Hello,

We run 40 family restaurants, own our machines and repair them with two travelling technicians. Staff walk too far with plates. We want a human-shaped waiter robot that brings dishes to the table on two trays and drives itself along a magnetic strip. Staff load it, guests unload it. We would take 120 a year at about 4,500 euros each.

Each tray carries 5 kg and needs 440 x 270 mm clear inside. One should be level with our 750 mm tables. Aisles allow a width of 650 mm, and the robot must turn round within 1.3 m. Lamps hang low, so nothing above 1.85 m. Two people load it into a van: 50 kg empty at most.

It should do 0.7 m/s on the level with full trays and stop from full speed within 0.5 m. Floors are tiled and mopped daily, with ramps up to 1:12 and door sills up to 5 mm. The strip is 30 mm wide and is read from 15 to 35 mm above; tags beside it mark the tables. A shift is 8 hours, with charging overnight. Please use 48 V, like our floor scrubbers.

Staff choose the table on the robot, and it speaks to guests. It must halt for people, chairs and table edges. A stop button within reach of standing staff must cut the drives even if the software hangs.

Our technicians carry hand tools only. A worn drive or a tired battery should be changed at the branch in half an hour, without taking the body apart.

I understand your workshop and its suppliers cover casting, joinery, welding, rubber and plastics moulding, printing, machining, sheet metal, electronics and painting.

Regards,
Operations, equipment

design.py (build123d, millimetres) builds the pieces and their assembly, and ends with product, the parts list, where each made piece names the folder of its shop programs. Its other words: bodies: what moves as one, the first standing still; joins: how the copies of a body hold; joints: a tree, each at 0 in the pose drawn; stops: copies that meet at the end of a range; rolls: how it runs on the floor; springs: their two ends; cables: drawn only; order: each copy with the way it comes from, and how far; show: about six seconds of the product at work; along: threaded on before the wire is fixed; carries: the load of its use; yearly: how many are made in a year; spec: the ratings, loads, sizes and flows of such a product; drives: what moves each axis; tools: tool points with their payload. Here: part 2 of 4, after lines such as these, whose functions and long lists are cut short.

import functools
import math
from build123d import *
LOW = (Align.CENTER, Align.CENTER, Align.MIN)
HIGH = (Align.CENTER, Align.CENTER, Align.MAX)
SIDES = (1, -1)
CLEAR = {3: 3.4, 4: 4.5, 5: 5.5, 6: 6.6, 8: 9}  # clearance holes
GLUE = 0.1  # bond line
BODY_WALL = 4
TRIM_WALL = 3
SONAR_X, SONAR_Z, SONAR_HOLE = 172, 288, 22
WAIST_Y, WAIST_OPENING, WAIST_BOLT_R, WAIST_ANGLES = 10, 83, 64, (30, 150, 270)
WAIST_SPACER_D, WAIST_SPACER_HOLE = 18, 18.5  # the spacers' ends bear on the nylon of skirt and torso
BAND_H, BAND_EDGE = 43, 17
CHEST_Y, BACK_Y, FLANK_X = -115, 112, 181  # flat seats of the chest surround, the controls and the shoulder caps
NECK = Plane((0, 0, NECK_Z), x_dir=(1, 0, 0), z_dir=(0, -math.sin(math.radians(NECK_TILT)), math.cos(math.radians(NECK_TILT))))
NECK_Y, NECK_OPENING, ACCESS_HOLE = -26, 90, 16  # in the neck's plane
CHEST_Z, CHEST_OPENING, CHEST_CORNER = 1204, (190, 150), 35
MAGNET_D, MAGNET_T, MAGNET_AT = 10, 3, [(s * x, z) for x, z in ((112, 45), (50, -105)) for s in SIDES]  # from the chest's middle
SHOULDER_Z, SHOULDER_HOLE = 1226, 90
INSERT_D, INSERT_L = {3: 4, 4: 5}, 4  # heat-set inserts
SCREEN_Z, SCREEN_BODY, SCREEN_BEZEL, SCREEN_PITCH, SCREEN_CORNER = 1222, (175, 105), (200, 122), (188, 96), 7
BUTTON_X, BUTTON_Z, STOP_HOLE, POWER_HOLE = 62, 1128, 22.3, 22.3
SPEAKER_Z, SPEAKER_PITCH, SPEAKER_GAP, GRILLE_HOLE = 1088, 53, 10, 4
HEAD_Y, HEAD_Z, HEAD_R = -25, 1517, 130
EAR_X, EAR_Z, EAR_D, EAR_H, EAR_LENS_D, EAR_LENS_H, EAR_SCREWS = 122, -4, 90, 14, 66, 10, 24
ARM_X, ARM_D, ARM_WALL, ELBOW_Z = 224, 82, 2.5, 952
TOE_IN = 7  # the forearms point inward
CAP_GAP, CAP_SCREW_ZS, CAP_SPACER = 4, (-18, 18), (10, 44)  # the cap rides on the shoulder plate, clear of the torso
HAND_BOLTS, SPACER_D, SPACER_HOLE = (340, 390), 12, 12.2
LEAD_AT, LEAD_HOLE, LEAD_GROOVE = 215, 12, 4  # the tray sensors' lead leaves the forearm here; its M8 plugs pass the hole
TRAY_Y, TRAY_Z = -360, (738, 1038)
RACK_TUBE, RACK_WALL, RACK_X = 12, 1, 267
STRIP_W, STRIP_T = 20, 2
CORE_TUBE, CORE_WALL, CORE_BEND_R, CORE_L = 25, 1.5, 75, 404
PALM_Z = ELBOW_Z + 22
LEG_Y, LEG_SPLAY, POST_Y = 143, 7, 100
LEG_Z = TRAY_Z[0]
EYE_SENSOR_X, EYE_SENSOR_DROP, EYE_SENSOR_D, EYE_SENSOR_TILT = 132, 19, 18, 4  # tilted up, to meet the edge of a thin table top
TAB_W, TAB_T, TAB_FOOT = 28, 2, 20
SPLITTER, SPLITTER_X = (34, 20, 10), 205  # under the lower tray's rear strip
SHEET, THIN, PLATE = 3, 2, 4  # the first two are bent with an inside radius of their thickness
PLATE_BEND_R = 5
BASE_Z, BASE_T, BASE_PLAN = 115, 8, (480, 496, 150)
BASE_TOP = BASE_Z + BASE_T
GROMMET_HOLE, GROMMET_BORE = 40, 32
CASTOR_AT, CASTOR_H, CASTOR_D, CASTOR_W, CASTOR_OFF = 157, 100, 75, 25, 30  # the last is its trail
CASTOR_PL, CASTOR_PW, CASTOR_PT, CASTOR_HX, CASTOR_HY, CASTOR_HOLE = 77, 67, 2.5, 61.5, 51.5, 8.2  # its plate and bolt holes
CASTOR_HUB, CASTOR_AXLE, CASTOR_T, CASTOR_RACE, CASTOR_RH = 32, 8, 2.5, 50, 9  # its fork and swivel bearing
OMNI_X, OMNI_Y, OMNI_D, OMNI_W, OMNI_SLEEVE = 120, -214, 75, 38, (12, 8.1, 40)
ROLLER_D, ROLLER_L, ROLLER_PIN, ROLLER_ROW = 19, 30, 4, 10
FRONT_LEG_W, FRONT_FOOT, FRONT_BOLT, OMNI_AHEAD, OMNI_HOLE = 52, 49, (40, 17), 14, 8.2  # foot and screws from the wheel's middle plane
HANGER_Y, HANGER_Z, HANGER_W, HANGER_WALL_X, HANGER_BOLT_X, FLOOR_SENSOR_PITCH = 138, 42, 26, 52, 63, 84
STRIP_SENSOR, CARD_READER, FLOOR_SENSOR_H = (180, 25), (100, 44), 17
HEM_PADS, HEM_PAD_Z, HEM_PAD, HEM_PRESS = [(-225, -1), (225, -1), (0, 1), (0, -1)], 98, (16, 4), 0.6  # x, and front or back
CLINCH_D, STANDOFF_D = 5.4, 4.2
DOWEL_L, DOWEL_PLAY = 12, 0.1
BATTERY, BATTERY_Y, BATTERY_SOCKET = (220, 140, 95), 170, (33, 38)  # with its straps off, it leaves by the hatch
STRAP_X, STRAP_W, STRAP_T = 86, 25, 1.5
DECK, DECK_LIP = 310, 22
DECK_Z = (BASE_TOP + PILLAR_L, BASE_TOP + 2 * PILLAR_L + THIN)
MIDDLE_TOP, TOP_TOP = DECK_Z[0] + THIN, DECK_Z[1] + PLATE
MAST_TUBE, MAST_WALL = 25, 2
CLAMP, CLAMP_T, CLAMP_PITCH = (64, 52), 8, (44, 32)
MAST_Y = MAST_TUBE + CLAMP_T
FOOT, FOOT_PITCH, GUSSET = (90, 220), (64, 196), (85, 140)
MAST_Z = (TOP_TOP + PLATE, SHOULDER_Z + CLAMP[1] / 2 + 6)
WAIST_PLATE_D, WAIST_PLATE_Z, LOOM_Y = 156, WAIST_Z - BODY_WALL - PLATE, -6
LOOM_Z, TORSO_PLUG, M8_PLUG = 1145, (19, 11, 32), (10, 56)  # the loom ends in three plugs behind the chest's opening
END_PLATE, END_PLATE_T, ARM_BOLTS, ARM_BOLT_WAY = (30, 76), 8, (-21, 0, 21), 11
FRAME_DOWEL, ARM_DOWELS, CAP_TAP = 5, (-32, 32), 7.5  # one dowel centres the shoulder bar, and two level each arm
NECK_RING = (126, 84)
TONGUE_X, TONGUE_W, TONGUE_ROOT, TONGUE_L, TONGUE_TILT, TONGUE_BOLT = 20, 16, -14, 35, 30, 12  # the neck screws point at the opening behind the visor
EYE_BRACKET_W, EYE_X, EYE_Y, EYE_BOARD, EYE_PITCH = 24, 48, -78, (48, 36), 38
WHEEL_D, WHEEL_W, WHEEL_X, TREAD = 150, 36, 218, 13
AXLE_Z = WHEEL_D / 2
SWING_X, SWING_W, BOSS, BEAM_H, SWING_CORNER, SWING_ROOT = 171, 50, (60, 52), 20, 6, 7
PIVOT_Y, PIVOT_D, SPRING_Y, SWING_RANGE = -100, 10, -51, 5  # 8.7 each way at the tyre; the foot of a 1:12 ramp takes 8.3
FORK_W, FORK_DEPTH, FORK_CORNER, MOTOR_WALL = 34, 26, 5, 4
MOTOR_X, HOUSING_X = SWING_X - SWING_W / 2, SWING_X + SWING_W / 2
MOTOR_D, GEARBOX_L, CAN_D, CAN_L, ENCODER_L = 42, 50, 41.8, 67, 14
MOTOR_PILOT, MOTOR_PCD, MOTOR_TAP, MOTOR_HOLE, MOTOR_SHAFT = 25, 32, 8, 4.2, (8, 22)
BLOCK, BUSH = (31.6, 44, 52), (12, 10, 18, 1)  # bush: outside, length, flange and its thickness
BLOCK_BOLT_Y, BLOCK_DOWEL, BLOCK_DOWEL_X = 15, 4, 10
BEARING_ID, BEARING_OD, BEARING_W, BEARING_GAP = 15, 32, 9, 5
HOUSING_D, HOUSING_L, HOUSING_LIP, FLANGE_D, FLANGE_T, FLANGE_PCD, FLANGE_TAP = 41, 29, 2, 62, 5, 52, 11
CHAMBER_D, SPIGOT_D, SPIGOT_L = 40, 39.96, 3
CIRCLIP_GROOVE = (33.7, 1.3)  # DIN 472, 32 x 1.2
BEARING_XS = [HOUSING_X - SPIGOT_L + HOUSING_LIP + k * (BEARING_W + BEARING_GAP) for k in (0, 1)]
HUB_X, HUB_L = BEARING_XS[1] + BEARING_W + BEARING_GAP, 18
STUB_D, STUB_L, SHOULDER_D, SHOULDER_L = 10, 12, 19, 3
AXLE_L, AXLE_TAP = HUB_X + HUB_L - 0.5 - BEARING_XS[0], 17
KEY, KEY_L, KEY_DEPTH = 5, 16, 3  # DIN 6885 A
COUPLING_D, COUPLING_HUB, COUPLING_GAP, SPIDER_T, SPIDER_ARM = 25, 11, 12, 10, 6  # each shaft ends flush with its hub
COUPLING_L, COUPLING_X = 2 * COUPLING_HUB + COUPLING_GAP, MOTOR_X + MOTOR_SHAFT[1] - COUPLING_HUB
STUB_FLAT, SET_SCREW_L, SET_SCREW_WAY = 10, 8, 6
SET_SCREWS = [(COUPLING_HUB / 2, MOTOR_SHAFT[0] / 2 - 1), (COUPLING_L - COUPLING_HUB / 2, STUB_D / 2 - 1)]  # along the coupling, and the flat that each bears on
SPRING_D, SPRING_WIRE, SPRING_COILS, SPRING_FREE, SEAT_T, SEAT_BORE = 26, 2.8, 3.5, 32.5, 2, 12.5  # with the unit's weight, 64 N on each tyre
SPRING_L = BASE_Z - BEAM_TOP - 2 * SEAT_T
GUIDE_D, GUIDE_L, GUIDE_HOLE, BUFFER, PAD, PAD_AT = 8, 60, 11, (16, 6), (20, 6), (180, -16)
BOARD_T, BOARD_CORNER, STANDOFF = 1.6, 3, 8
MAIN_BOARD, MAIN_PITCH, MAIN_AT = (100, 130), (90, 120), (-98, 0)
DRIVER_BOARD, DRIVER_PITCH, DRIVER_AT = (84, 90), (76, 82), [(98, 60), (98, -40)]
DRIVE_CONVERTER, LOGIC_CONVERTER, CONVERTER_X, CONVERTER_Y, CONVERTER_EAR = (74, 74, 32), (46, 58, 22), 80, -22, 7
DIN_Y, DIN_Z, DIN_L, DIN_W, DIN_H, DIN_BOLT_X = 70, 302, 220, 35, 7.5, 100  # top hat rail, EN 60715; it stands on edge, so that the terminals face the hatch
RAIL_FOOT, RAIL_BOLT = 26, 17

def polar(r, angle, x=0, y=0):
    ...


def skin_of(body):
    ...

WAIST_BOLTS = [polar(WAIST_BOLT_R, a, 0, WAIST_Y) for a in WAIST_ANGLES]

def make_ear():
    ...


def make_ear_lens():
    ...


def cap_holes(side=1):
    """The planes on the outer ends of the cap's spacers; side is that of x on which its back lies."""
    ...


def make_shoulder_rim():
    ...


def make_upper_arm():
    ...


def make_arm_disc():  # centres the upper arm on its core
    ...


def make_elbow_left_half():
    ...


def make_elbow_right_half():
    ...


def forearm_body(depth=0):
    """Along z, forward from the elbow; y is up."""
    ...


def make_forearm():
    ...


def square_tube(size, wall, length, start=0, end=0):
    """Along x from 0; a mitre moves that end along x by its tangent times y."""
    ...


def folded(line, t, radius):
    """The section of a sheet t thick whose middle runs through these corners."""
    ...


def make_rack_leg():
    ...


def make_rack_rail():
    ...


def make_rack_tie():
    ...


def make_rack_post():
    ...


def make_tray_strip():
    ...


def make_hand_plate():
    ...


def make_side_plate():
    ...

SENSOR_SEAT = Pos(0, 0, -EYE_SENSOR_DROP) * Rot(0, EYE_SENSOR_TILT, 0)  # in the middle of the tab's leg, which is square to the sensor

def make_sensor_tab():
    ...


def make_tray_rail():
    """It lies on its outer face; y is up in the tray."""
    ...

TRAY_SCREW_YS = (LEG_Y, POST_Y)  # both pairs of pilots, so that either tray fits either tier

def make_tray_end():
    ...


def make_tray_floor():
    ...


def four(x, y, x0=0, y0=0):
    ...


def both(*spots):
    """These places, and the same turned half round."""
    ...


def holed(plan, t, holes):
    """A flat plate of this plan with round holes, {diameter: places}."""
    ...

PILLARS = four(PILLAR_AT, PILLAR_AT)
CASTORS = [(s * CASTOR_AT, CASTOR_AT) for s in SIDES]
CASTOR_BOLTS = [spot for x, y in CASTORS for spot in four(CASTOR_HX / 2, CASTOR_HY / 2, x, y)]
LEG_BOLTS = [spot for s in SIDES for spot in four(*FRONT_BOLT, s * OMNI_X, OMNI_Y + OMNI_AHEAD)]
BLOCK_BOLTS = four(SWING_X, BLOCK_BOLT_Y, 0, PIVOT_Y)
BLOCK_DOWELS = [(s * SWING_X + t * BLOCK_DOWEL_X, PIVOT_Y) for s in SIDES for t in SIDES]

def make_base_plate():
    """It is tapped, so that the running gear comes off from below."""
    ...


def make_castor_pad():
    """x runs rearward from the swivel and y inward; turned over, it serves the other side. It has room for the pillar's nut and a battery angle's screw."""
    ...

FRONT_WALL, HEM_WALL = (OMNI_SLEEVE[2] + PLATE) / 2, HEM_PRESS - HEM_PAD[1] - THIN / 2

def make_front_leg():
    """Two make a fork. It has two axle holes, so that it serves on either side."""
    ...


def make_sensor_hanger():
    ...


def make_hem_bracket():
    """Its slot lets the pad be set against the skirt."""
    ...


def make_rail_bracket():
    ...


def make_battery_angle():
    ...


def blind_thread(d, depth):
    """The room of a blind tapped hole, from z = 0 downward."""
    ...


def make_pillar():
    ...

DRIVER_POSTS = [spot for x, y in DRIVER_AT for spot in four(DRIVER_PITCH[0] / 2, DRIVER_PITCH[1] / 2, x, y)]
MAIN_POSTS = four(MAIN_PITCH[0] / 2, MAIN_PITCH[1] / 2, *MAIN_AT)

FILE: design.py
CONVERTER_BOLTS = [(side * CONVERTER_X + s * (size[0] / 2 + CONVERTER_EAR), CONVERTER_Y) for side, size in zip(SIDES, (DRIVE_CONVERTER, LOGIC_CONVERTER)) for s in SIDES]
DIN_BOLTS = [(s * DIN_BOLT_X, DIN_Y - RAIL_BOLT) for s in SIDES]
FOOT_BOLTS = four(FOOT_PITCH[0] / 2, FOOT_PITCH[1] / 2, 0, MAST_Y)
TOP_LINE = [(s * (DECK / 2 + PLATE), z) for s, z in ((-1, -DECK_LIP), (-1, PLATE / 2), (1, PLATE / 2), (1, -DECK_LIP))]


def make_middle_deck():
    return holed(RectangleRounded(DECK, DECK, 15), THIN, {CLEAR[8]: PILLARS, CLINCH_D: CONVERTER_BOLTS + DIN_BOLTS})


def make_top_deck():
    """Its lips, front and rear, carry the mast's moment to the pillars."""
    cut = folded(TOP_LINE, PLATE, PLATE_BEND_R)
    with BuildPart() as deck:
        extrude(Plane.YZ * cut, amount=DECK / 2, both=True)
        for d, spots in ((CLEAR[8], PILLARS), (CLEAR[6], FOOT_BOLTS), (STANDOFF_D, DRIVER_POSTS + MAIN_POSTS)):
            with Locations(spots):
                Cylinder(d / 2, 3 * PLATE, mode=Mode.SUBTRACT)
    return deck.part


# ---------------------------------------------------------------- mast, shoulders and arm cores
BAR_L = 2 * (ARM_X - (CORE_TUBE / 2 + END_PLATE_T) / math.cos(math.radians(TOE_IN)))
CORE_UP = SHOULDER_Z + END_PLATE[1] / 2 - ELBOW_Z


def make_mast():
    return square_tube(MAST_TUBE, MAST_WALL, MAST_Z[1] - MAST_Z[0])


def make_mast_foot():
    return holed(RectangleRounded(*FOOT, 10), PLATE, {CLEAR[6]: four(FOOT_PITCH[0] / 2, FOOT_PITCH[1] / 2), 10: [(0, 0)]})


def make_gusset():
    run, rise = GUSSET
    with BuildPart() as gusset:
        with BuildSketch():
            Polygon((8, 0), (run, 0), (run, 8), (8, rise), (0, rise), (0, 8), align=None)
        extrude(amount=PLATE)
    return gusset.part


def make_waist_plate():
    with BuildSketch() as plan:
        with Locations((0, WAIST_Y)):
            Circle(WAIST_PLATE_D / 2)
        with Locations((0, MAST_Y)):
            RectangleRounded(MAST_TUBE + 0.3, MAST_TUBE + 0.3, 1.5 * MAST_WALL, mode=Mode.SUBTRACT)
    return holed(plan.sketch, PLATE, {CLEAR[6]: WAIST_BOLTS, GROMMET_HOLE: [(0, LOOM_Y)]})


def make_mast_plate():
    return holed(RectangleRounded(*CLAMP, 6), CLAMP_T, {6: four(CLAMP_PITCH[0] / 2, CLAMP_PITCH[1] / 2), FRAME_DOWEL: [(0, 0)]})


def make_clamp_plate():
    return holed(RectangleRounded(*CLAMP, 6), CLAMP_T, {CLEAR[6]: four(CLAMP_PITCH[0] / 2, CLAMP_PITCH[1] / 2)})


def make_shoulder_bar():
    blank = square_tube(MAST_TUBE, MAST_WALL, BAR_L, -TOE_IN, TOE_IN)
    with BuildPart() as bar:
        add(blank)
        with Locations((BAR_L / 2, MAST_TUBE / 2, 0)):
            Cylinder((FRAME_DOWEL + DOWEL_PLAY) / 2, 4 * MAST_WALL, rotation=(90, 0, 0), mode=Mode.SUBTRACT)
    return bar.part


def make_shoulder_plate():
    """Its rear edge is tapped for the shoulder cap."""
    blank, socket = holed(RectangleRounded(*END_PLATE, 5), END_PLATE_T, {6: [(0, z) for z in ARM_BOLTS], FRAME_DOWEL: [(0, z) for z in ARM_DOWELS]}), blind_thread(4, CAP_TAP)
    with BuildPart() as plate:
        add(blank)
        for z in CAP_SCREW_ZS:
            add(Pos(END_PLATE[0] / 2, z, END_PLATE_T / 2) * Rot(0, 90, 0) * socket, mode=Mode.SUBTRACT)
    return plate.part


def arm_core(side):
    """Down from the shoulder and forward from the elbow, which is its origin. Its screws clamp one wall and pass the other."""
    with BuildPart() as core:
        with BuildLine():
            FilletPolyline((0, 0, CORE_UP), (0, 0, 0), (0, -CORE_L, 0), radius=CORE_BEND_R)
        with BuildSketch(Plane.XY.offset(CORE_UP)):
            RectangleRounded(CORE_TUBE, CORE_TUBE, 1.5 * CORE_WALL)
            RectangleRounded(CORE_TUBE - 2 * CORE_WALL, CORE_TUBE - 2 * CORE_WALL, 0.5 * CORE_WALL, mode=Mode.SUBTRACT)
        sweep()
        with Locations([(0, 0, SHOULDER_Z - ELBOW_Z + z) for z in ARM_BOLTS]):
            Cylinder(CLEAR[6] / 2, 2 * CORE_TUBE, rotation=(0, 90, 0), mode=Mode.SUBTRACT)
            Cylinder(ARM_BOLT_WAY / 2, CORE_TUBE, align=LOW, rotation=(0, 90 * side, 0), mode=Mode.SUBTRACT)
        with Locations([(0, 0, SHOULDER_Z - ELBOW_Z + z) for z in ARM_DOWELS]):
            Cylinder((FRAME_DOWEL + DOWEL_PLAY) / 2, CORE_TUBE, align=HIGH, rotation=(0, 90 * side, 0), mode=Mode.SUBTRACT)
        with Locations([(0, -along, 0) for along in HAND_BOLTS]):
            Cylinder(CLEAR[6] / 2, 2 * CORE_TUBE, mode=Mode.SUBTRACT)
            Cylinder(SPACER_HOLE / 2, CORE_TUBE, align=LOW, mode=Mode.SUBTRACT)
    return core.part


def make_left_arm_core():
    return arm_core(1)


def make_right_arm_core():
    return arm_core(-1)


def ring(outside, bore, length, edge=0):
    with BuildPart() as sleeve:
        Cylinder(outside / 2, length, align=LOW)
        Hole(bore / 2)
        if edge:
            chamfer(sleeve.edges().filter_by(GeomType.CIRCLE), edge)
    return sleeve.part


def turned(profile):
    """A body of revolution about z from its (radius, z) corners."""
    with BuildPart() as body:
        with BuildSketch(Plane.XZ):
            with BuildLine():
                Polyline(*profile, close=True)
            make_face()
        revolve(axis=Axis.Z)
    return body.part


CORE_INSIDE = CORE_TUBE / 2 - CORE_WALL
SLEEVES = {"Hand spacer": (SPACER_D, CLEAR[6], PALM_Z - ELBOW_Z + CORE_INSIDE), "Waist spacer": (WAIST_SPACER_D, CLEAR[6], BAND_H), "Cap spacer": (CAP_SPACER[0], CLEAR[4], CAP_SPACER[1]),
           "Inner spacer": (SHOULDER_D, BEARING_ID + 0.1, BEARING_GAP), "Outer spacer": (BEARING_OD - 0.1, 27, BEARING_GAP)}


def make_hand_spacer():
    return ring(*SLEEVES["Hand spacer"])


def make_waist_spacer():
    return ring(*SLEEVES["Waist spacer"])


def make_cap_spacer():
    return ring(*SLEEVES["Cap spacer"])


# One ring lies under the torso's top and one on the head's floor, so far apart that their tongues lie on each other.
NECK_RISE, TONGUE_WAY = SHEET + BODY_WALL + TRIM_WALL, polar(1, TONGUE_TILT)
NECK_SHIFT = (NECK_RISE * TONGUE_WAY[0] - SHEET) / TONGUE_WAY[1]
TONGUE_HOLES = {CLEAR[4]: TONGUE_BOLT, CLINCH_D: TONGUE_BOLT + NECK_SHIFT * TONGUE_WAY[0] + NECK_RISE * TONGUE_WAY[1]}
TONGUE_LINE = [(-NECK_RING[1] / 2 - 3, SHEET / 2), (TONGUE_ROOT, SHEET / 2), polar(TONGUE_L, TONGUE_TILT, TONGUE_ROOT, SHEET / 2)]


def on_tongues(hole):
    """The places of this hole on both tongues' upper faces."""
    return [Pos(s * TONGUE_X, TONGUE_ROOT, SHEET / 2) * Rot(TONGUE_TILT, 0, 0) * Pos(0, TONGUE_HOLES[hole], SHEET / 2) for s in SIDES]


def make_neck_ring():
    blank, cut = ring(*NECK_RING, SHEET), folded(TONGUE_LINE, SHEET, SHEET)
    with BuildPart() as neck:
        add(blank)
        for s in SIDES:
            extrude(Plane.YZ.offset(s * TONGUE_X) * cut, amount=TONGUE_W / 2, both=True)
        for hole in TONGUE_HOLES:
            with Locations(on_tongues(hole)):
                Cylinder(hole / 2, 3 * SHEET, mode=Mode.SUBTRACT)
    return neck.part


EYE_FOOT_X = EAR_X - TRIM_WALL - THIN / 2
EYE_LINE = [(EYE_X - EYE_PITCH / 2 - 7, EYE_Y + THIN / 2), (EYE_FOOT_X - 38, EYE_Y + THIN / 2), (EYE_FOOT_X, -26), (EYE_FOOT_X, EAR_SCREWS / 2 + 9)]


def make_eye_bracket():
    cut = folded(EYE_LINE, THIN, THIN)
    with BuildPart() as strip:
        extrude(cut, amount=EYE_BRACKET_W / 2, both=True)
        with Locations([(EYE_FOOT_X, s * EAR_SCREWS / 2, 0) for s in SIDES]):
            Cylinder(CLINCH_D / 2, 2 * THIN, rotation=(0, 90, 0), mode=Mode.SUBTRACT)
        with Locations([(EYE_X + s * EYE_PITCH / 2, EYE_Y, 0) for s in SIDES]):
            Cylinder(STANDOFF_D / 2, 3 * THIN, rotation=(90, 0, 0), mode=Mode.SUBTRACT)
    return strip.part


# ---------------------------------------------------------------- drive unit
MOTOR_BOLTS = [polar(MOTOR_PCD / 2, a) for a in (45, 135, 225, 315)]
FLANGE_BOLTS = [polar(FLANGE_PCD / 2, a) for a in (30, 150, 210, 330)]
SET_SCREW_X = COUPLING_X + SET_SCREWS[0][0] - SWING_X


def swing_outline():
    with BuildSketch() as side:
        RectangleRounded(*BOSS, SWING_CORNER)
        with Locations((PIVOT_Y / 2, 0)):
            SlotCenterToCenter(-PIVOT_Y, BEAM_H)
        fillet(side.vertices().sort_by_distance((-BOSS[0] / 2, 0, 0))[:2], SWING_ROOT)
    return side.sketch


def fork_outline():
    return Pos(0, PIVOT_Y) * RectangleRounded(FORK_W, 2 * FORK_DEPTH, FORK_CORNER)


def make_swing_arm():
    """The seats of motor and bearing housing are bored in line. Turned over, it serves the other side."""
    side, fork, socket = swing_outline(), fork_outline(), blind_thread(4, FLANGE_TAP)
    with BuildPart() as arm:
        extrude(Plane.YZ * side, amount=SWING_W / 2, both=True)
        with Locations(Plane.YZ.offset(SWING_W / 2)):
            CounterBoreHole(MOTOR_PILOT / 2, CHAMBER_D / 2, SWING_W - MOTOR_WALL)
            with Locations((PIVOT_Y, 0)):
                Hole(PIVOT_D / 2)
        mouths = [edge for end in (0, -1) for wire in arm.faces().sort_by(Axis.X)[end].inner_wires() for edge in wire.edges()]
        chamfer(mouths, 0.5)
        with Locations(Plane.YZ.offset(-SWING_W / 2)):
            with Locations(MOTOR_BOLTS):
                Cylinder(MOTOR_HOLE / 2, MOTOR_WALL, align=LOW, mode=Mode.SUBTRACT)
        for y, z in FLANGE_BOLTS:
            add(Pos(SWING_W / 2, y, z) * Rot(0, 90, 0) * socket, mode=Mode.SUBTRACT)
        with BuildSketch():
            add(fork)
            for spot, d in (((0, SPRING_Y), GUIDE_HOLE), ((SET_SCREW_X, 0), SET_SCREW_WAY)):
                with Locations(spot):
                    Circle(d / 2)
        extrude(amount=BOSS[1], both=True, mode=Mode.SUBTRACT)
    return arm.part


BLOCK_UP = BASE_Z - AXLE_Z
DOWEL_HOLE = DOWEL_L / 2 + 3


def make_pivot_block():
    with BuildPart() as block:
        with Locations((0, 0, BLOCK_UP)):
            Box(*BLOCK, align=HIGH)
        Cylinder(BUSH[0] / 2, BLOCK[0], rotation=(0, 90, 0), mode=Mode.SUBTRACT)
        chamfer(block.edges().filter_by(GeomType.CIRCLE), 0.5)
        with Locations([(0, s * BLOCK_BOLT_Y, BLOCK_UP) for s in SIDES]):
            Hole(CLEAR[5] / 2)
        with Locations([(s * BLOCK_DOWEL_X, 0, BLOCK_UP) for s in SIDES]):
            Hole(BLOCK_DOWEL / 2, DOWEL_HOLE)
    return block.part


GROOVE_AT = HOUSING_LIP + 2 * BEARING_W + BEARING_GAP
HOUSING_OUTSIDE = [(SPIGOT_D / 2 - 0.5, 0), (SPIGOT_D / 2, 0.5), (SPIGOT_D / 2, SPIGOT_L), (FLANGE_D / 2, SPIGOT_L), (FLANGE_D / 2, SPIGOT_L + FLANGE_T),
                   (HOUSING_D / 2, SPIGOT_L + FLANGE_T), (HOUSING_D / 2, HOUSING_L - 0.5), (HOUSING_D / 2 - 0.5, HOUSING_L)]
HOUSING_BORE = [(BEARING_OD / 2 + 0.5, HOUSING_L), (BEARING_OD / 2, HOUSING_L - 0.5), (BEARING_OD / 2, HOUSING_LIP), (13.5, HOUSING_LIP), (13.5, 0)]


def make_bearing_housing():
    blank, groove = turned(HOUSING_OUTSIDE + HOUSING_BORE), ring(CIRCLIP_GROOVE[0], 1, CIRCLIP_GROOVE[1])
    with BuildPart() as housing:
        add(blank)
        add(Pos(0, 0, GROOVE_AT) * groove, mode=Mode.SUBTRACT)
        with Locations(FLANGE_BOLTS):
            Hole(CLEAR[4] / 2)
    return housing.part


AXLE_END = -SHOULDER_L - STUB_L
AXLE_OUTSIDE = [(STUB_D / 2 - 0.5, AXLE_END), (STUB_D / 2, AXLE_END + 0.5), (STUB_D / 2, -SHOULDER_L), (SHOULDER_D / 2, -SHOULDER_L), (SHOULDER_D / 2, 0),
                (BEARING_ID / 2, 0), (BEARING_ID / 2, AXLE_L - 0.5), (BEARING_ID / 2 - 0.5, AXLE_L)]
KEY_AT = HUB_X - BEARING_XS[0] + 0.3 + KEY_L / 2


def make_axle():
    blank, socket = turned([(0, AXLE_END), *AXLE_OUTSIDE, (0, AXLE_L)]), blind_thread(6, AXLE_TAP)
    with BuildPart() as axle:
        add(blank)
        add(Pos(0, 0, AXLE_L) * socket, mode=Mode.SUBTRACT)
        with BuildSketch(Plane((0, BEARING_ID / 2 - KEY_DEPTH, KEY_AT), x_dir=(0, 0, 1), z_dir=(0, 1, 0))):
            SlotOverall(KEY_L, KEY)
        extrude(amount=KEY, mode=Mode.SUBTRACT)
        with Locations((0, SET_SCREWS[1][1], AXLE_END)):
            Box(STUB_D, STUB_D, STUB_FLAT, align=(Align.CENTER, Align.MIN, Align.MIN), mode=Mode.SUBTRACT)
    return axle.part


def make_inner_spacer():
    return ring(*SLEEVES["Inner spacer"])


def make_outer_spacer():
    return ring(*SLEEVES["Outer spacer"])


SEAT_R = SPRING_D / 2 - SPRING_WIRE - 0.25
SEAT_OUTSIDE = [(SPRING_D / 2, 0), (SPRING_D / 2, SEAT_T), (SEAT_R, SEAT_T), (SEAT_R, SEAT_T + 3), (SEAT_R - 1, SEAT_T + 4)]


def make_spring_seat():
    return turned([(SEAT_BORE / 2, 0), *SEAT_OUTSIDE, (SEAT_BORE / 2, SEAT_T + 4)])


def make_spring():
    return ring(SPRING_D, SPRING_D - 2 * SPRING_WIRE, SPRING_L)


# ---------------------------------------------------------------- circuit boards
def make_main_board():
    return holed(RectangleRounded(*MAIN_BOARD, BOARD_CORNER), BOARD_T, {3.2: four(MAIN_PITCH[0] / 2, MAIN_PITCH[1] / 2)})


def make_driver_board():
    return holed(RectangleRounded(*DRIVER_BOARD, BOARD_CORNER), BOARD_T, {3.2: four(DRIVER_PITCH[0] / 2, DRIVER_PITCH[1] / 2)})


def make_eye_board():
    return holed(RectangleRounded(*EYE_BOARD, BOARD_CORNER), BOARD_T, {3.2: both((EYE_PITCH / 2, 0))})


# ---------------------------------------------------------------- standard parts
CAP_HEADS = {3: (5.5, 3, 2.5), 4: (7, 4, 3), 5: (8.5, 5, 4), 6: (10, 6, 5), 8: (13, 8, 6)}  # across, high, key
BUTTON_HEADS = {3: (5.7, 1.65, 2), 4: (7.6, 2.2, 2.5), 5: (9.5, 2.75, 3), 6: (10.5, 3.3, 4)}
NUTS = {3: (5.5, 2.4, 4), 4: (7, 3.2, 5), 5: (8, 4.7, 6.2), 6: (10, 5.2, 7), 8: (13, 6.8, 9.2)}  # across flats, high, high with the nylon insert
WASHERS = {4: (9, 4.3, 0.8), 6: (12, 6.4, 1.6), 8: (16, 8.4, 1.6)}


def with_socket(blank, top, key, depth):
    with BuildPart() as screw:
        add(blank)
        with BuildSketch(Plane.XY.offset(top)):
            RegularPolygon(key / 2, 6, major_radius=False)
        extrude(amount=-depth, mode=Mode.SUBTRACT)
    return screw.part


def shank(d, length):
    return [(0, -length), (0.38 * d, -length), (d / 2, 0.12 * d - length), (d / 2, 0)]


@functools.cache
def cap_screw(d, length):
    across, high, key = CAP_HEADS[d]
    return with_socket(turned([*shank(d, length), (across / 2, 0), (across / 2, high - 0.3), (across / 2 - 0.3, high), (0, high)]), high, key, high / 2)


@functools.cache
def button_screw(d, length):
    across, high, key = BUTTON_HEADS[d]
    dome = [(across / 2, 0), (across / 2, 0.15 * high), (0.45 * across, 0.4 * high), (0.35 * across, 0.75 * high), (0.62 * key, high), (0, high)]
    return with_socket(turned(shank(d, length) + dome), high, key, 0.6 * high)


def shoulder_screw(d, length, thread, thread_l, across, high):
    """ISO 7379; the shoulder's end lies on z = 0."""
    return with_socket(turned([*shank(thread, thread_l), (d / 2, 0), (d / 2, length), (across / 2, length), (across / 2, length + high), (0, length + high)]), length + high, d / 2, high / 2)


def hexagon(flats, bore, high):
    with BuildPart() as nut:
        with BuildSketch():
            RegularPolygon(flats / 2, 6, major_radius=False)
            Circle(bore / 2, mode=Mode.SUBTRACT)
        extrude(amount=high)
    return nut.part


@functools.cache
def lock_nut(d):
    flats, high, locked = NUTS[d]
    return hexagon(flats, d, high) + Pos(0, 0, high) * ring(0.9 * flats, d, locked - high)


def make_speaker_spacer():
    with BuildPart() as standoff:
        Cylinder(0.59 * NUTS[3][0], SPEAKER_GAP, align=LOW)
        chamfer(standoff.edges().filter_by(GeomType.CIRCLE), 0.08 * NUTS[3][0])
        with BuildSketch():
            RegularPolygon(NUTS[3][0] / 2, 6, major_radius=False, rotation=30)
        extrude(amount=SPEAKER_GAP, mode=Mode.INTERSECT)
        Hole(1.5)
    return standoff.part


def heat_insert(d):
    return turned([(d / 2, 0), (INSERT_D[d] / 2, 0), (INSERT_D[d] / 2, -INSERT_L), (d / 2, -INSERT_L)])


def make_set_screw():
    return with_socket(turned([*shank(4, SET_SCREW_L), (0, 0)]), 0, 2, 1.95)


def make_wood_screw():
    return with_socket(turned([(0, -16), (1.5, -12.4), (1.5, -1.5), (3, 0), (0, 0)]), 0, 2, 1)


def make_clinch_nut():
    return turned([(2, 2), (3.95, 2), (3.95, 0), (CLINCH_D / 2, 0), (CLINCH_D / 2, -0.9), (2, -0.9)])


def make_magnet():
    with BuildPart() as magnet:
        Cylinder(MAGNET_D / 2, MAGNET_T, align=LOW)
        chamfer(magnet.edges().filter_by(GeomType.CIRCLE), 0.15)
    return magnet.part


def dowel_pin(d):
    edge = d / 10
    return turned([(0, 0), (d / 2 - edge, 0), (d / 2, edge), (d / 2, DOWEL_L - edge), (d / 2 - edge, DOWEL_L), (0, DOWEL_L)])


def rubber_foot(d, high):
    return turned([(0, 0), (d / 2, 0), (0.42 * d, -high), (0, -high)])


def make_socket_cap():
    return turned([(0, 1.5), (12, 1.5), (13, 0), (8, 0), (8, -6), (7.4, -7), (6.5, -7), (6.5, 0), (0, 0)])


def make_hole_plug():
    """Its four fingers snap behind the torso's wall."""
    r, grip, deep = ACCESS_HOLE / 2 - GLUE, BODY_WALL + 0.3, 10
    blank = turned([(0, 1.5), (r + 1, 1.5), (r + 2, 0), (r, 0), (r, -grip), (r + 0.5, -grip - 0.5), (r - 0.5, -deep), (r - 1.2, -deep), (r - 1.2, 0), (0, 0)])
    with BuildPart() as plug:
        add(blank)
        with PolarLocations(r, 4):
            Box(r, 2, deep, align=HIGH, mode=Mode.SUBTRACT)
    return plug.part


def make_bearing_inner_ring():
    return ring(20.4, BEARING_ID, BEARING_W, 0.3)


def make_bearing_outer_ring():
    r, w = BEARING_OD / 2, BEARING_W
    return turned([(10.4, 0.3), (13.5, 0.3), (13.5, 0), (r - 0.3, 0), (r, 0.3), (r, w - 0.3), (r - 0.3, w), (13.5, w), (13.5, w - 0.3), (10.4, w - 0.3)])


def make_circlip():
    blank = ring(CIRCLIP_GROOVE[0], CIRCLIP_GROOVE[0] - 6.4, 1.2)
    with BuildPart() as clip:
        add(blank)
        Box(6.6, 20, 4, align=(Align.CENTER, Align.MAX, Align.CENTER), mode=Mode.SUBTRACT)
    return clip.part


def make_key():
    with BuildPart() as key:
        with BuildSketch():
            SlotOverall(KEY_L, KEY)
        extrude(amount=KEY)
    return key.part


def make_bush():
    outside, length, flange, t = BUSH
    bore = PIVOT_D / 2 + 0.025
    return turned([(bore, t), (flange / 2, t), (flange / 2, 0), (outside / 2, 0), (outside / 2, t - length), (bore, t - length)])


def grommet(hole, bore, sheet):
    groove, bore = hole / 2, bore / 2
    return turned([(bore, -2), (groove + 1.5, -2), (groove + 1.5, 0), (groove, 0), (groove, sheet), (groove + 3, sheet), (groove + 3, sheet + 2), (bore, sheet + 2)])


def band_round(width, height, corner, t, breadth):
    with BuildPart() as band:
        with BuildSketch():
            RectangleRounded(width + 2 * t, height + 2 * t, corner + t)
            RectangleRounded(width, height, corner, mode=Mode.SUBTRACT)
        extrude(amount=breadth / 2, both=True)
    return band.part


def make_battery_strap():
    return band_round(BATTERY[1], BATTERY[2] + BASE_T, 0.2, STRAP_T, STRAP_W)


def make_cable_tie():
    return band_round(MAST_TUBE, MAST_TUBE + 12, 1.5 * MAST_WALL, 1.2, 4.8)


M8_AT = (MAST_TUBE + M8_PLUG[0]) / 2


def make_plug_tie():
    """Round the mast and the loom's three plugs."""
    with BuildSketch() as bundle:
        RectangleRounded(MAST_TUBE, MAST_TUBE, 1.5 * MAST_WALL)
        with Locations((0, -(MAST_TUBE + TORSO_PLUG[1]) / 2)):
            RectangleRounded(*TORSO_PLUG[:2], 1)
        with Locations(both((M8_AT, 0))):
            Circle(M8_PLUG[0] / 2)
        make_hull()
    with BuildPart() as tie:
        with BuildSketch():
            offset(bundle.sketch, amount=1.2)
            add(bundle.sketch, mode=Mode.SUBTRACT)
        extrude(amount=2.4, both=True)
    return tie.part


def make_lead_tie():
    return band_round(RACK_TUBE + 5, RACK_TUBE, 1.5 * RACK_WALL, 1, 2.5)


# ---------------------------------------------------------------- bought units
def make_gearbox():
    """Its face lies on z = 0."""
    with BuildPart() as box:
        Cylinder(MOTOR_D / 2, GEARBOX_L, align=HIGH)
        chamfer(box.edges(), 0.4)
        with BuildSketch(Plane.XY.offset(-MOTOR_TAP - 1), Plane.XY.offset(2 - GEARBOX_L)):
            Circle(MOTOR_D / 2)
            Circle(MOTOR_D / 2 - 0.4, mode=Mode.SUBTRACT)
        extrude(amount=0.5, mode=Mode.SUBTRACT)  # joints of front cover, ring gear and motor flange
        Cylinder(MOTOR_PILOT / 2, 2.5, align=LOW)
        with Locations(MOTOR_BOLTS):
            Cylinder(2, 2 * MOTOR_TAP, mode=Mode.SUBTRACT)
        Cylinder(MOTOR_SHAFT[0] / 2 + 0.1, 2 * MOTOR_TAP, mode=Mode.SUBTRACT)
    return box.part


def make_motor():
    end = -GEARBOX_L - CAN_L
    with BuildPart() as motor:
        with Locations((0, 0, end)):
            Cylinder(CAN_D / 2, CAN_L, align=LOW)
        fillet(motor.edges().group_by(Axis.Z)[0], CAN_D * 0.03)
        with Locations((0, 0, end + CAN_L * 0.45)):
            Cylinder(CAN_D / 2 + 0.08, CAN_L * 0.6)  # flux ring
        with Locations((0, 0, end)):
            Cylinder(CAN_D * 0.45, ENCODER_L, align=HIGH)  # encoder under its cap
        with Locations((0, -CAN_D * 0.2, end - ENCODER_L - 2)):
            Box(15, 5, 5)  # six-way plug
            with Locations((0, 0, -1)):
                Box(13, 3.6, 4, mode=Mode.SUBTRACT)
    return motor.part


def make_gearbox_shaft():
    d, out = MOTOR_SHAFT
    with BuildPart() as shaft:
        with Locations((0, 0, out)):
            Cylinder(d / 2, out + MOTOR_TAP, align=HIGH)
        chamfer(shaft.edges().group_by(Axis.Z)[-1], 0.4)
        with Locations((d - 1, 0, out)):
            Box(d, d, 16, align=HIGH, mode=Mode.SUBTRACT)
    return shaft.part


def spider_outline():
    with BuildSketch() as cross:
        Circle(COUPLING_D / 4)
        Rectangle(COUPLING_D, SPIDER_ARM)
        Rectangle(SPIDER_ARM, COUPLING_D)
        Circle(COUPLING_D / 2, mode=Mode.INTERSECT)
    return cross.sketch


def coupling_hub(bore):
    r, spider = COUPLING_D / 2, spider_outline()
    with BuildPart() as hub:
        Cylinder(r, COUPLING_HUB, align=LOW)
        Hole(bore / 2)
        with BuildSketch(Plane.XY.offset(COUPLING_HUB)):  # two jaws
            with Locations(both((r / 2, r / 2))):
                Rectangle(r, r)
            Circle(r, mode=Mode.INTERSECT)
            add(spider, mode=Mode.SUBTRACT)
        extrude(amount=COUPLING_GAP - 1)
        with Locations(Plane((0, 0, COUPLING_HUB / 2), z_dir=(0, 1, 0))):
            Cylinder(2, r, align=LOW, mode=Mode.SUBTRACT)
    return hub.part


def make_coupling_spider():
    return holed(spider_outline(), SPIDER_T, {8.5: [(0, 0)]})


def make_wheel_centre():
    """z = 0 is the tread's middle; the dish lies over the bearing housing."""
    rim, half, hub = WHEEL_D / 2 - TREAD, WHEEL_W / 2, HUB_X - WHEEL_X
    blank = turned([(BEARING_ID / 2, hub), (15, hub), (17, hub + 2), (rim - 4, hub + 2), (rim - 3, -half), (rim, -half), (rim, half), (rim - 3, half), (rim - 4, hub + 7), (16, hub + 8),
                    (15, hub + HUB_L), (BEARING_ID / 2, hub + HUB_L)])
    with BuildPart() as centre:
        add(blank)
        with PolarLocations(39, 6):
            Hole(11)
        Box(KEY, BEARING_ID / 2 + 2.3, 100, align=(Align.CENTER, Align.MIN, Align.CENTER), mode=Mode.SUBTRACT)
    return centre.part


def make_tyre():
    with BuildPart() as tyre:
        Cylinder(WHEEL_D / 2, WHEEL_W)
        fillet(tyre.edges().filter_by(GeomType.CIRCLE), 6)
        Hole(WHEEL_D / 2 - TREAD)
    return tyre.part


def make_castor_plate():
    with BuildPart() as plate:
        with Locations((0, 0, -CASTOR_PT / 2)):
            Box(CASTOR_PL, CASTOR_PW, CASTOR_PT)
        fillet(plate.edges().filter_by(Axis.Z), 2.5 * CASTOR_PT)
        with GridLocations(CASTOR_HX, CASTOR_HY, 2, 2):
            Hole(CASTOR_HOLE / 2)
        with Locations((0, 0, -CASTOR_PT)):  # upper ball race
            Cone(0.36 * CASTOR_RACE, 0.46 * CASTOR_RACE, 0.45 * CASTOR_RH, rotation=(180, 0, 0), align=(Align.CENTER, Align.CENTER, Align.MIN))
        floor = CASTOR_PT + CASTOR_RH + CASTOR_T
        with Locations((0, 0, -floor / 2 - 0.2)):  # king pin, riveted under the fork
            Cylinder(CASTOR_AXLE / 2 + 1, floor + 0.4 - CASTOR_PT)
        with Locations((0, 0, -floor - 0.2)):
            Cone(0.8 * CASTOR_AXLE + 1, 0.6 * CASTOR_AXLE, 0.3 * CASTOR_AXLE, rotation=(180, 0, 0), align=(Align.CENTER, Align.CENTER, Align.MIN))
        Cylinder(0.8 * CASTOR_AXLE, CASTOR_PT, mode=Mode.SUBTRACT)  # the pin's head lies sunk in the plate
    return plate.part

def make_castor_fork():
    top, axle = -CASTOR_PT - CASTOR_RH, CASTOR_D / 2 - CASTOR_H
    with BuildPart() as fork:
        with BuildSketch(Plane.YZ):  # bent sheet: a crown and two legs
            with Locations((0, top - CASTOR_H)):
                RectangleRounded(CASTOR_HUB + 2 * CASTOR_T, 2 * CASTOR_H, 2.5 * CASTOR_T)
                RectangleRounded(CASTOR_HUB, 2 * CASTOR_H - 2 * CASTOR_T, 1.5 * CASTOR_T, mode=Mode.SUBTRACT)
        extrude(amount=2 * CASTOR_D, both=True)
        with BuildSketch(Plane.XZ):  # outline from the side
            with Locations((-CASTOR_OFF, axle)):
                Circle(1.3 * CASTOR_AXLE)
            with Locations((0, top - CASTOR_RH / 2)):
                Rectangle(CASTOR_RACE, CASTOR_RH)
            make_hull()
        extrude(amount=CASTOR_D, both=True, mode=Mode.INTERSECT)
        with Locations((0, 0, top)):  # lower ball race
            Cone(CASTOR_RACE / 2, 0.46 * CASTOR_RACE, 0.5 * CASTOR_RH, align=(Align.CENTER, Align.CENTER, Align.MIN))
        with Locations((0, 0, top)):
            Cylinder(CASTOR_AXLE / 2 + 1.1, 3 * CASTOR_RH, mode=Mode.SUBTRACT)
        with Locations(Location((-CASTOR_OFF, 0, axle), (90, 0, 0))):
            Cylinder(CASTOR_AXLE / 2, CASTOR_HUB + 2 * CASTOR_T + 1.6 * CASTOR_AXLE)
        for side in (-1, 1):  # bolt head and nut
            with BuildSketch(Plane((-CASTOR_OFF, side * (CASTOR_HUB / 2 + CASTOR_T), axle), (1, 0, 0), (0, side, 0))):
                RegularPolygon(0.8 * CASTOR_AXLE, 6, major_radius=False)
            extrude(amount=0.65 * CASTOR_AXLE)
    return fork.part


def make_castor_wheel():
    with BuildPart() as wheel:
        with Locations(Location((-CASTOR_OFF, 0, CASTOR_D / 2 - CASTOR_H), (90, 0, 0))):
            Cylinder(CASTOR_D / 2, CASTOR_W)
        fillet(wheel.edges().filter_by(GeomType.CIRCLE), 0.16 * CASTOR_W)
        for side in (-1, 1):
            with Locations(Location((-CASTOR_OFF, side * CASTOR_W / 2, CASTOR_D / 2 - CASTOR_H), (90, 0, 0))):
                Cylinder(0.38 * CASTOR_D, 0.06 * CASTOR_W, mode=Mode.SUBTRACT)  # the rim lies in from the tread
                Cylinder(0.33 * CASTOR_D, 0.6 * CASTOR_W, mode=Mode.SUBTRACT)
        with Locations(Location((-CASTOR_OFF, 0, CASTOR_D / 2 - CASTOR_H), (90, 0, 0))):
            Cylinder(0.9 * CASTOR_AXLE + 2, CASTOR_HUB - 0.4)
            Cylinder(CASTOR_AXLE / 2 + 0.1, 2 * CASTOR_HUB, mode=Mode.SUBTRACT)
    return wheel.part


ROLLER_R = (OMNI_D - ROLLER_D) / 2
ROLLERS = [Pos(0, 0, s * ROLLER_ROW) * Rot(0, 0, 90 * k + 45 * (s < 0)) * Pos(ROLLER_R, 0) * Rot(90, 0, 0) for s in SIDES for k in range(4)]


def make_omni_wheel():
    """The hub, with a pin for each of its two rows of four rollers."""
    with BuildPart() as hub:
        for row in (ROLLERS[:4], ROLLERS[4:]):
            with Locations((0, 0, row[0].position.Z)):
                Cylinder(OMNI_D / 2 - 2.5, ROLLER_ROW)
            with Locations(row):
                Box(ROLLER_D + 1, ROLLER_ROW, ROLLER_L + 0.4, mode=Mode.SUBTRACT)
                Cylinder(ROLLER_PIN / 2, ROLLER_L + 0.4)
        Cylinder(ROLLER_R - ROLLER_D / 2 - 1, OMNI_W)
        Hole(OMNI_SLEEVE[0] / 2 + 0.05)
    return hub.part


def make_omni_roller():
    """A barrel whose crown is an arc of the wheel's circle."""
    half, bore = ROLLER_L / 2, ROLLER_PIN / 2 + 0.05
    end = math.sqrt(OMNI_D ** 2 / 4 - half ** 2) - ROLLER_R
    with BuildPart() as roller:
        with BuildSketch(Plane.XZ):
            with BuildLine():
                Polyline((end, half), (bore, half), (bore, -half), (end, -half))
                ThreePointArc((end, -half), (ROLLER_D / 2, 0), (end, half))
            make_face()
        revolve(axis=Axis.Z)
    return roller.part


def make_battery():
    with BuildPart() as pack:
        Box(*BATTERY, align=LOW)
        fillet(pack.edges().filter_by(Axis.Z), 6)
        with Locations([(s * BATTERY_SOCKET[0], BATTERY_SOCKET[1], BATTERY[2]) for s in SIDES]):
            Box(22, 18, 12, align=LOW)  # sockets of the load and the charger
    return pack.part


def floor_sensor(length, width):
    return holed(RectangleRounded(length, width, 3), FLOOR_SENSOR_H, {CLEAR[4]: both((FLOOR_SENSOR_PITCH / 2, 0))})


def converter(length, width, height):
    with BuildPart() as case:
        Box(length, width, height, align=LOW)
        with Locations((0, 0, height)):
            with GridLocations(7, 1, length // 7 - 1, 1):
                Box(4, width, 6, align=HIGH, mode=Mode.SUBTRACT)  # fins
        Box(length + 4 * CONVERTER_EAR, 20, 3, align=LOW)
        with Locations(both((length / 2 + CONVERTER_EAR, 0))):
            Hole(CLEAR[4] / 2)
    return case.part


def make_din_rail():
    with BuildPart() as rail:
        Box(DIN_L, 27, DIN_H, align=LOW)
        with Locations((0, 0, DIN_H)):
            Box(DIN_L, DIN_W, 1, align=HIGH)
            Box(DIN_L, 25, DIN_H - 1, align=HIGH, mode=Mode.SUBTRACT)
        with Locations(both((DIN_BOLT_X, 0))):
            Hole(CLEAR[4] / 2)
    return rail.part


def rail_device(width, length, height, lever=0):
    """A case that clips over the rail, whose top is z = 0."""
    with BuildPart() as case:
        with Locations((0, 0, -4)):
            Box(width, length, 0.65 * height, align=LOW)
            Box(width, 0.56 * length, height, align=LOW)
        Box(width, DIN_W, 1, align=HIGH, mode=Mode.SUBTRACT)
        Box(width, DIN_W - 1, 4, align=HIGH, mode=Mode.SUBTRACT)
        if lever:
            with Locations((0, 6, height - 4)):
                Box(width - 6, 8, lever, align=LOW)
    return case.part


def make_sonar():
    r = SONAR_HOLE / 2 - GLUE
    return turned([(0, -20), (r - 1, -20), (r, -18), (r, 0), (r + 1.5, 0), (r + 1, 2), (8.5, 2.5), (8, 1.8), (0, 1.8)])


def make_tray_sensor():
    r = EYE_SENSOR_D / 2
    return turned([(0, -42), (r - 2, -42), (r, -38), (r, 7), (r - 1.5, 7), (r - 1.5, 6), (0, 6)])


def make_charge_socket():
    return turned([(0, -22), (8, -22), (8, -14), (10, -14), (10, 0), (13, 0), (13, 2.5), (8, 2.5), (8, -10), (0, -10)])


def make_torso_plug():
    width, depth, length = TORSO_PLUG
    with BuildPart() as plug:
        Box(width, depth, length)
        fillet(plug.edges().filter_by(Axis.Z), 1)
        with Locations((0, -depth / 2, length / 4)):
            Box(4, 4, 9)  # latch
    return plug.part


def make_m8_plug():
    r, half = M8_PLUG[0] / 2, M8_PLUG[1] / 2
    return turned([(0, -half), (3, -half), (r, 8 - half), (r, 3), (r - 1, 3), (r - 1, 5), (r, 5), (r, half - 8), (3, half), (0, half)])


def make_sensor_splitter():
    with BuildPart() as splitter:
        Box(*SPLITTER, align=HIGH)
        fillet(splitter.edges().filter_by(Axis.Z), 3)
    return splitter.part


def make_screen():
    with BuildPart() as screen:
        with BuildSketch():
            RectangleRounded(*SCREEN_BEZEL, 6)
        extrude(amount=5)
        with BuildSketch():
            RectangleRounded(*SCREEN_BODY, SCREEN_CORNER)
        extrude(amount=-28)
        with Locations((0, 0, 5)):
            Box(154, 86, 1, align=HIGH, mode=Mode.SUBTRACT)
        with GridLocations(*SCREEN_PITCH, 2, 2):
            Hole(CLEAR[3] / 2)
    return screen.part


def make_stop_button():
    return turned([(0, -22), (10, -22), (10, -13), (11, -13), (11, 0), (14.75, 0), (14.75, 11), (8, 11), (8, 20), (0, 20)])


def make_stop_mushroom():
    return turned([(0, 20), (17, 20), (20, 24), (20, 32), (16, 37), (8, 39), (0, 39)])


def make_stop_contacts():
    with BuildPart() as block:
        with Locations((0, 0, -14)):
            Box(30, 38, 12, align=HIGH)
            Box(10, 38, 33, align=HIGH)
            Cylinder(10, 8, align=HIGH, mode=Mode.SUBTRACT)
    return block.part


def make_power_button():
    return turned([(0, -30), (9, -30), (9, -16), (11, -16), (11, 0), (12.5, 0), (12, 2.2), (9.7, 2.2), (9.7, 1.7), (8.5, 1.7), (8.5, 2.5), (0, 2.5)])


def make_speaker():
    basket = turned([(0, -33), (22, -33), (22.5, -19), (25.5, -19), (30, 0), (29, 2.4), (24, 0.8), (10, -15), (0, -12)])
    with BuildPart() as speaker:
        with BuildSketch():
            RectangleRounded(66, 66, 6)
            Circle(29, mode=Mode.SUBTRACT)
            with GridLocations(SPEAKER_PITCH, SPEAKER_PITCH, 2, 2):
                Circle(1.8, mode=Mode.SUBTRACT)
        extrude(amount=0.8)
        add(basket)
    return speaker.part


# ---------------------------------------------------------------- places
def put(x, y, z, up=(0, 0, 1), along=None):
    """A place whose z points up that way."""
    return Plane((x, y, z), x_dir=along or ((0, 1, 0) if up[0] else (1, 0, 0)), z_dir=up).location


X, Y, Z, NX, NY, DOWN = (1, 0, 0), (0, 1, 0), (0, 0, 1), (-1, 0, 0), (0, -1, 0), (0, 0, -1)
HEAD = Pos(0, HEAD_Y, HEAD_Z)
CHEST = put(0, CHEST_Y, CHEST_Z, NY)
ELBOWS = [Pos(s * ARM_X, 0, ELBOW_Z) * Rot(0, 0, -s * TOE_IN) for s in SIDES]
EARS = [HEAD * put(s * EAR_X, 0, EAR_Z, (s, 0, 0)) for s in SIDES]
CAPS = [put(s * FLANK_X, 0, SHOULDER_Z, (s, 0, 0), (0, s, 0)) for s in SIDES]
TRAYS = [Pos(0, TRAY_Y, z) for z in TRAY_Z]
HALF_TURNS = [Location(), Rot(0, 0, 180)]
RACK_SIDES = [Pos(0, TRAY_Y, 0) * turn * Pos(RACK_X, 0, 0) for turn in HALF_TURNS]
LEGS = [side * turn * put(0, LEG_Y, LEG_Z, X, (0, *polar(1, 90 + LEG_SPLAY))) for side in RACK_SIDES for turn in HALF_TURNS]
STRIPS = [(s * y, z) for y, z in zip(TRAY_SCREW_YS, TRAY_Z) for s in (-1, 1)]
SENSOR_TABS = [put(s * EYE_SENSOR_X, TRAY_Y - LEG_Y - TAB_FOOT / 2, TRAY_Z[0] - STRIP_T, Z, Y) for s in SIDES]

BACK = put(0, BACK_Y, 0, Y, NX)  # on the torso's back: x runs against the robot's, y is up
STOP, POWER = BACK * Pos(-BUTTON_X, BUTTON_Z), BACK * Pos(BUTTON_X, BUTTON_Z)
SPEAKER = BACK * Pos(0, SPEAKER_Z, -BODY_WALL - SPEAKER_GAP - 0.8)
CASTOR_SEATS = [Pos(x, y, CASTOR_H) for x, y in CASTORS]
TRAILING = Rot(0, 0, -90)
FRONT_LEGS = [Pos(s * OMNI_X, OMNI_Y + OMNI_AHEAD) * turn for turn in HALF_TURNS for s in SIDES]
FLOOR_SENSOR_BOLTS = four(FLOOR_SENSOR_PITCH / 2, HANGER_Y)
CAP_SEATS = [cap * hole.location for cap, s in zip(CAPS, SIDES) for hole in cap_holes(s)]
EYE_BRACKETS = [HEAD * Pos(0, 0, EAR_Z) * Rot(0, turn, 0) for turn in (0, 180)]
EYES = [HEAD * put(s * EYE_X, EYE_Y, EAR_Z, NY) for s in SIDES]
EYE_POSTS = [eye * Pos(s * EYE_PITCH / 2, 0) for eye in EYES for s in SIDES]
DECK_POSTS = [Pos(x, y, TOP_TOP) for x, y in DRIVER_POSTS + MAIN_POSTS]
RAIL = put(0, DIN_Y, DIN_Z, Y)
RAIL_SEATS = [RAIL * Pos(s * DIN_BOLT_X, 0) for s in SIDES]
NECK_RINGS = [NECK.location * Pos(0, NECK_Y - k * NECK_SHIFT, TRIM_WALL - k * NECK_RISE) for k in (0, 1)]
NECK_SEATS = [NECK_RINGS[0] * place for place in on_tongues(CLEAR[4])]
FLIP = Rot(180, 0, 0)
CLINCH_SEATS = ([put(x, y, DECK_Z[0], DOWN) for x, y in CONVERTER_BOLTS + DIN_BOLTS]
                + [place * put(EYE_FOOT_X - THIN / 2, s * EAR_SCREWS / 2, 0, NX) for place in EYE_BRACKETS for s in SIDES]
                + [place * Pos(0, 0, -THIN) * FLIP for place in RAIL_SEATS] + [place * Pos(0, 0, -2 * SHEET) * FLIP for place in NECK_SEATS])
HAND_SEATS = [elbow * Pos(0, -along) for elbow in ELBOWS for along in HAND_BOLTS]
ARM_SEATS = [elbow * put(0, 0, SHOULDER_Z - ELBOW_Z, (s, 0, 0)) for elbow, s in zip(ELBOWS, SIDES)]
CLAMP_SEATS = [put(x, -MAST_TUBE / 2 - CLAMP_T, z, NY) for x, z in four(CLAMP_PITCH[0] / 2, CLAMP_PITCH[1] / 2, 0, SHOULDER_Z)]
TRAY_SENSORS = [tab * SENSOR_SEAT * put(-TAB_T / 2, 0, 0, NX) for tab in SENSOR_TABS]
SPLITTER_AT = Pos(SPLITTER_X, TRAY_Y + LEG_Y, TRAY_Z[0] - STRIP_T)
LOOM_PLUGS = {"torso": (0, MAST_Y - (MAST_TUBE + TORSO_PLUG[1]) / 2), "eyes": (-M8_AT, MAST_Y), "tray": (M8_AT, MAST_Y)}


def on_axle(x, y=0, z=0, way=X, along=None):
    """In the left drive unit and its mirror image: so far out, and so far from the axle."""
    return [put(s * x, y, AXLE_Z + z, (s * way[0], 0, way[2]), along or ((0, s * way[0], 0) if way[0] else X)) for s in SIDES]


def on_front_axle(aside=0, inward=False):
    return [put(s * (OMNI_X + aside), OMNI_Y, OMNI_D / 2, (-s if inward else s, 0, 0)) for s in SIDES]


def on_spring(z, way=Z):
    return on_axle(SWING_X, SPRING_Y, z - AXLE_Z, way)


def under_forearm():
    """On the left forearm's skin, where the lead leaves it."""
    skin = skin_of(forearm_body())
    point = min((p for p, _ in skin.find_intersection_points(Axis((0, 0, LEAD_AT), NY))), key=lambda p: p.Y)
    return ELBOWS[0] * Rot(90, 0, 0) * Plane(point, z_dir=skin.normal_at(point)).location


if __name__ == "__main__":
    front_leg, hanger, hem_bracket, angle, pillar, gusset = make_front_leg(), make_sensor_hanger(), make_hem_bracket(), make_battery_angle(), make_pillar(), make_gusset()
    omni_wheel, omni_roller, omni_sleeve, lead_tie, clinch_nut = make_omni_wheel(), make_omni_roller(), ring(*OMNI_SLEEVE), make_lead_tie(), make_clinch_nut()
    castor_pad, rail_bracket, neck_ring, cap_spacer, rim, m8_plug = make_castor_pad(), make_rail_bracket(), make_neck_ring(), make_cap_spacer(), make_shoulder_rim(), make_m8_plug()
    block_dowel, frame_dowel, hem_pad, hole_plug = dowel_pin(BLOCK_DOWEL), dowel_pin(FRAME_DOWEL), rubber_foot(*HEM_PAD), make_hole_plug()
    castor_plate, castor_fork, castor_wheel, strap, cable_tie = make_castor_plate(), make_castor_fork(), make_castor_wheel(), make_battery_strap(), make_cable_tie()
    swing_arm, block, bush, housing, axle, key, circlip = make_swing_arm(), make_pivot_block(), make_bush(), make_bearing_housing(), make_axle(), make_key(), make_circlip()
    inner_ring, outer_ring, inner_spacer, outer_spacer = make_bearing_inner_ring(), make_bearing_outer_ring(), make_inner_spacer(), make_outer_spacer()
    gearbox, motor, gearbox_shaft, set_screw = make_gearbox(), make_motor(), make_gearbox_shaft(), make_set_screw()
    motor_hub, spider, axle_hub = coupling_hub(MOTOR_SHAFT[0]), make_coupling_spider(), coupling_hub(STUB_D)
    wheel_centre, tyre, spring, seat = make_wheel_centre(), make_tyre(), make_spring(), make_spring_seat()
    pivot_screw, guide_screw = shoulder_screw(PIVOT_D, SWING_W, 8, 13, 16, 7), shoulder_screw(GUIDE_D, GUIDE_L, 6, 11, 13, 5.5)
    buffer, pad, end_washer = ring(BUFFER[0], GUIDE_D - 0.3, BUFFER[1]), rubber_foot(*PAD), ring(25, 6.4, 1.5)
    washer = {d: ring(*size) for d, size in WASHERS.items()}
    deck_standoff, eye_standoff = (ring(STANDOFF_D, 3, STANDOFF + sheet) for sheet in (PLATE, THIN))
    insert, magnet = {d: heat_insert(d) for d in INSERT_D}, make_magnet()
    driver, eye_board, eye_bracket, sonar, tray_sensor = make_driver_board(), make_eye_board(), make_eye_bracket(), make_sonar(), make_tray_sensor()
    weld_nut, sensor_nut, speaker_spacer, wood_screw = hexagon(11, 6, 5), hexagon(24, EYE_SENSOR_D, 4), make_speaker_spacer(), make_wood_screw()
    waist_spacer, hand_spacer, shoulder_plate, arm_disc = make_waist_spacer(), make_hand_spacer(), make_shoulder_plate(), make_arm_disc()
    ear, ear_lens, upper_arm, forearm = make_ear(), make_ear_lens(), make_upper_arm(), make_forearm()
    left_half, right_half = make_elbow_left_half(), make_elbow_right_half()
    leg, rail, tie, post, strip = make_rack_leg(), make_rack_rail(), make_rack_tie(), make_rack_post(), make_tray_strip()
    hand_plate, side_plate, tab, tray_rail, tray_end, tray_floor = make_hand_plate(), make_side_plate(), make_sensor_tab(), make_tray_rail(), make_tray_end(), make_tray_floor()
    assembly = Compound(children=[
        Pos(0, 0, BASE_Z) * make_base_plate(),  # Base plate-1
        *[put(x, y, z, up, Y) * castor_pad for (x, y), z, up in zip(CASTORS, (CASTOR_H, BASE_Z), (Z, DOWN))],  # Castor pad
        *[place * castor_plate for place in CASTOR_SEATS],  # Castor plate
        *[place * TRAILING * castor_fork for place in CASTOR_SEATS],  # Castor fork
        *[place * TRAILING * castor_wheel for place in CASTOR_SEATS],  # Castor wheel
        *[Pos(x, y, BASE_TOP) * cap_screw(8, 40) for x, y in CASTOR_BOLTS],  # Castor screw
        *[put(x, y, CASTOR_H - CASTOR_PT, DOWN) * lock_nut(8) for x, y in CASTOR_BOLTS],  # Castor nut
        *[place * front_leg for place in FRONT_LEGS],  # Front leg
        *[put(x, y, BASE_Z - PLATE, DOWN) * cap_screw(5, 12) for x, y in LEG_BOLTS],  # Leg screw
        *[place * omni_wheel for place in on_front_axle()],  # Omni wheel
        *[place * roller * omni_roller for roller in ROLLERS for place in on_front_axle()],  # Omni roller
        *[place * omni_sleeve for place in on_front_axle(-OMNI_SLEEVE[2] / 2)],  # Omni sleeve
        *[place * cap_screw(8, 60) for place in on_front_axle(-FRONT_WALL - PLATE / 2, True)],  # Front axle
        *[place * lock_nut(8) for place in on_front_axle(FRONT_WALL + PLATE / 2)],  # Front axle nut
        *[Pos(s * SWING_X, 0, AXLE_Z) * Rot(0, 90 - 90 * s, 0) * swing_arm for s in SIDES],  # Swing arm
        *[place * block for place in on_axle(SWING_X, PIVOT_Y, way=Z)],  # Pivot block
        *[put(x, y, BASE_Z - BLOCK[2], DOWN) * cap_screw(5, 60) for x, y in BLOCK_BOLTS],  # Block screw
        *[Pos(x, y, BASE_Z - DOWEL_L / 2) * block_dowel for x, y in BLOCK_DOWELS],  # Block dowel
        *[place * bush for s in SIDES for place in on_axle(SWING_X + s * BLOCK[0] / 2, PIVOT_Y, way=(s, 0, 0))],  # Pivot bush
        *[place * pivot_screw for place in on_axle(HOUSING_X, PIVOT_Y, way=NX)],  # Pivot screw
        *[place * washer[8] for place in on_axle(HOUSING_X, PIVOT_Y)],  # Pivot washer
        *[place * lock_nut(8) for place in on_axle(HOUSING_X + WASHERS[8][2], PIVOT_Y)],  # Pivot nut
        *[place * gearbox for place in on_axle(MOTOR_X, along=Z)],  # Gearbox
        *[place * motor for place in on_axle(MOTOR_X, along=Z)],  # Motor
        *[place * gearbox_shaft for place in on_axle(MOTOR_X, along=Z)],  # Gearbox shaft
        *[place * cap_screw(4, 10) for y, z in MOTOR_BOLTS for place in on_axle(MOTOR_X + MOTOR_WALL, y, z)],  # Motor screw
        *[place * motor_hub for place in on_axle(COUPLING_X)],  # Coupling motor hub
        *[place * spider for place in on_axle(COUPLING_X + (COUPLING_L - SPIDER_T) / 2)],  # Coupling spider
        *[place * axle_hub for place in on_axle(COUPLING_X + COUPLING_L, way=NX)],  # Coupling axle hub
        *[place * set_screw for along, flat in SET_SCREWS for place in on_axle(COUPLING_X + along, 0, flat + SET_SCREW_L, Z)],  # Coupling screw
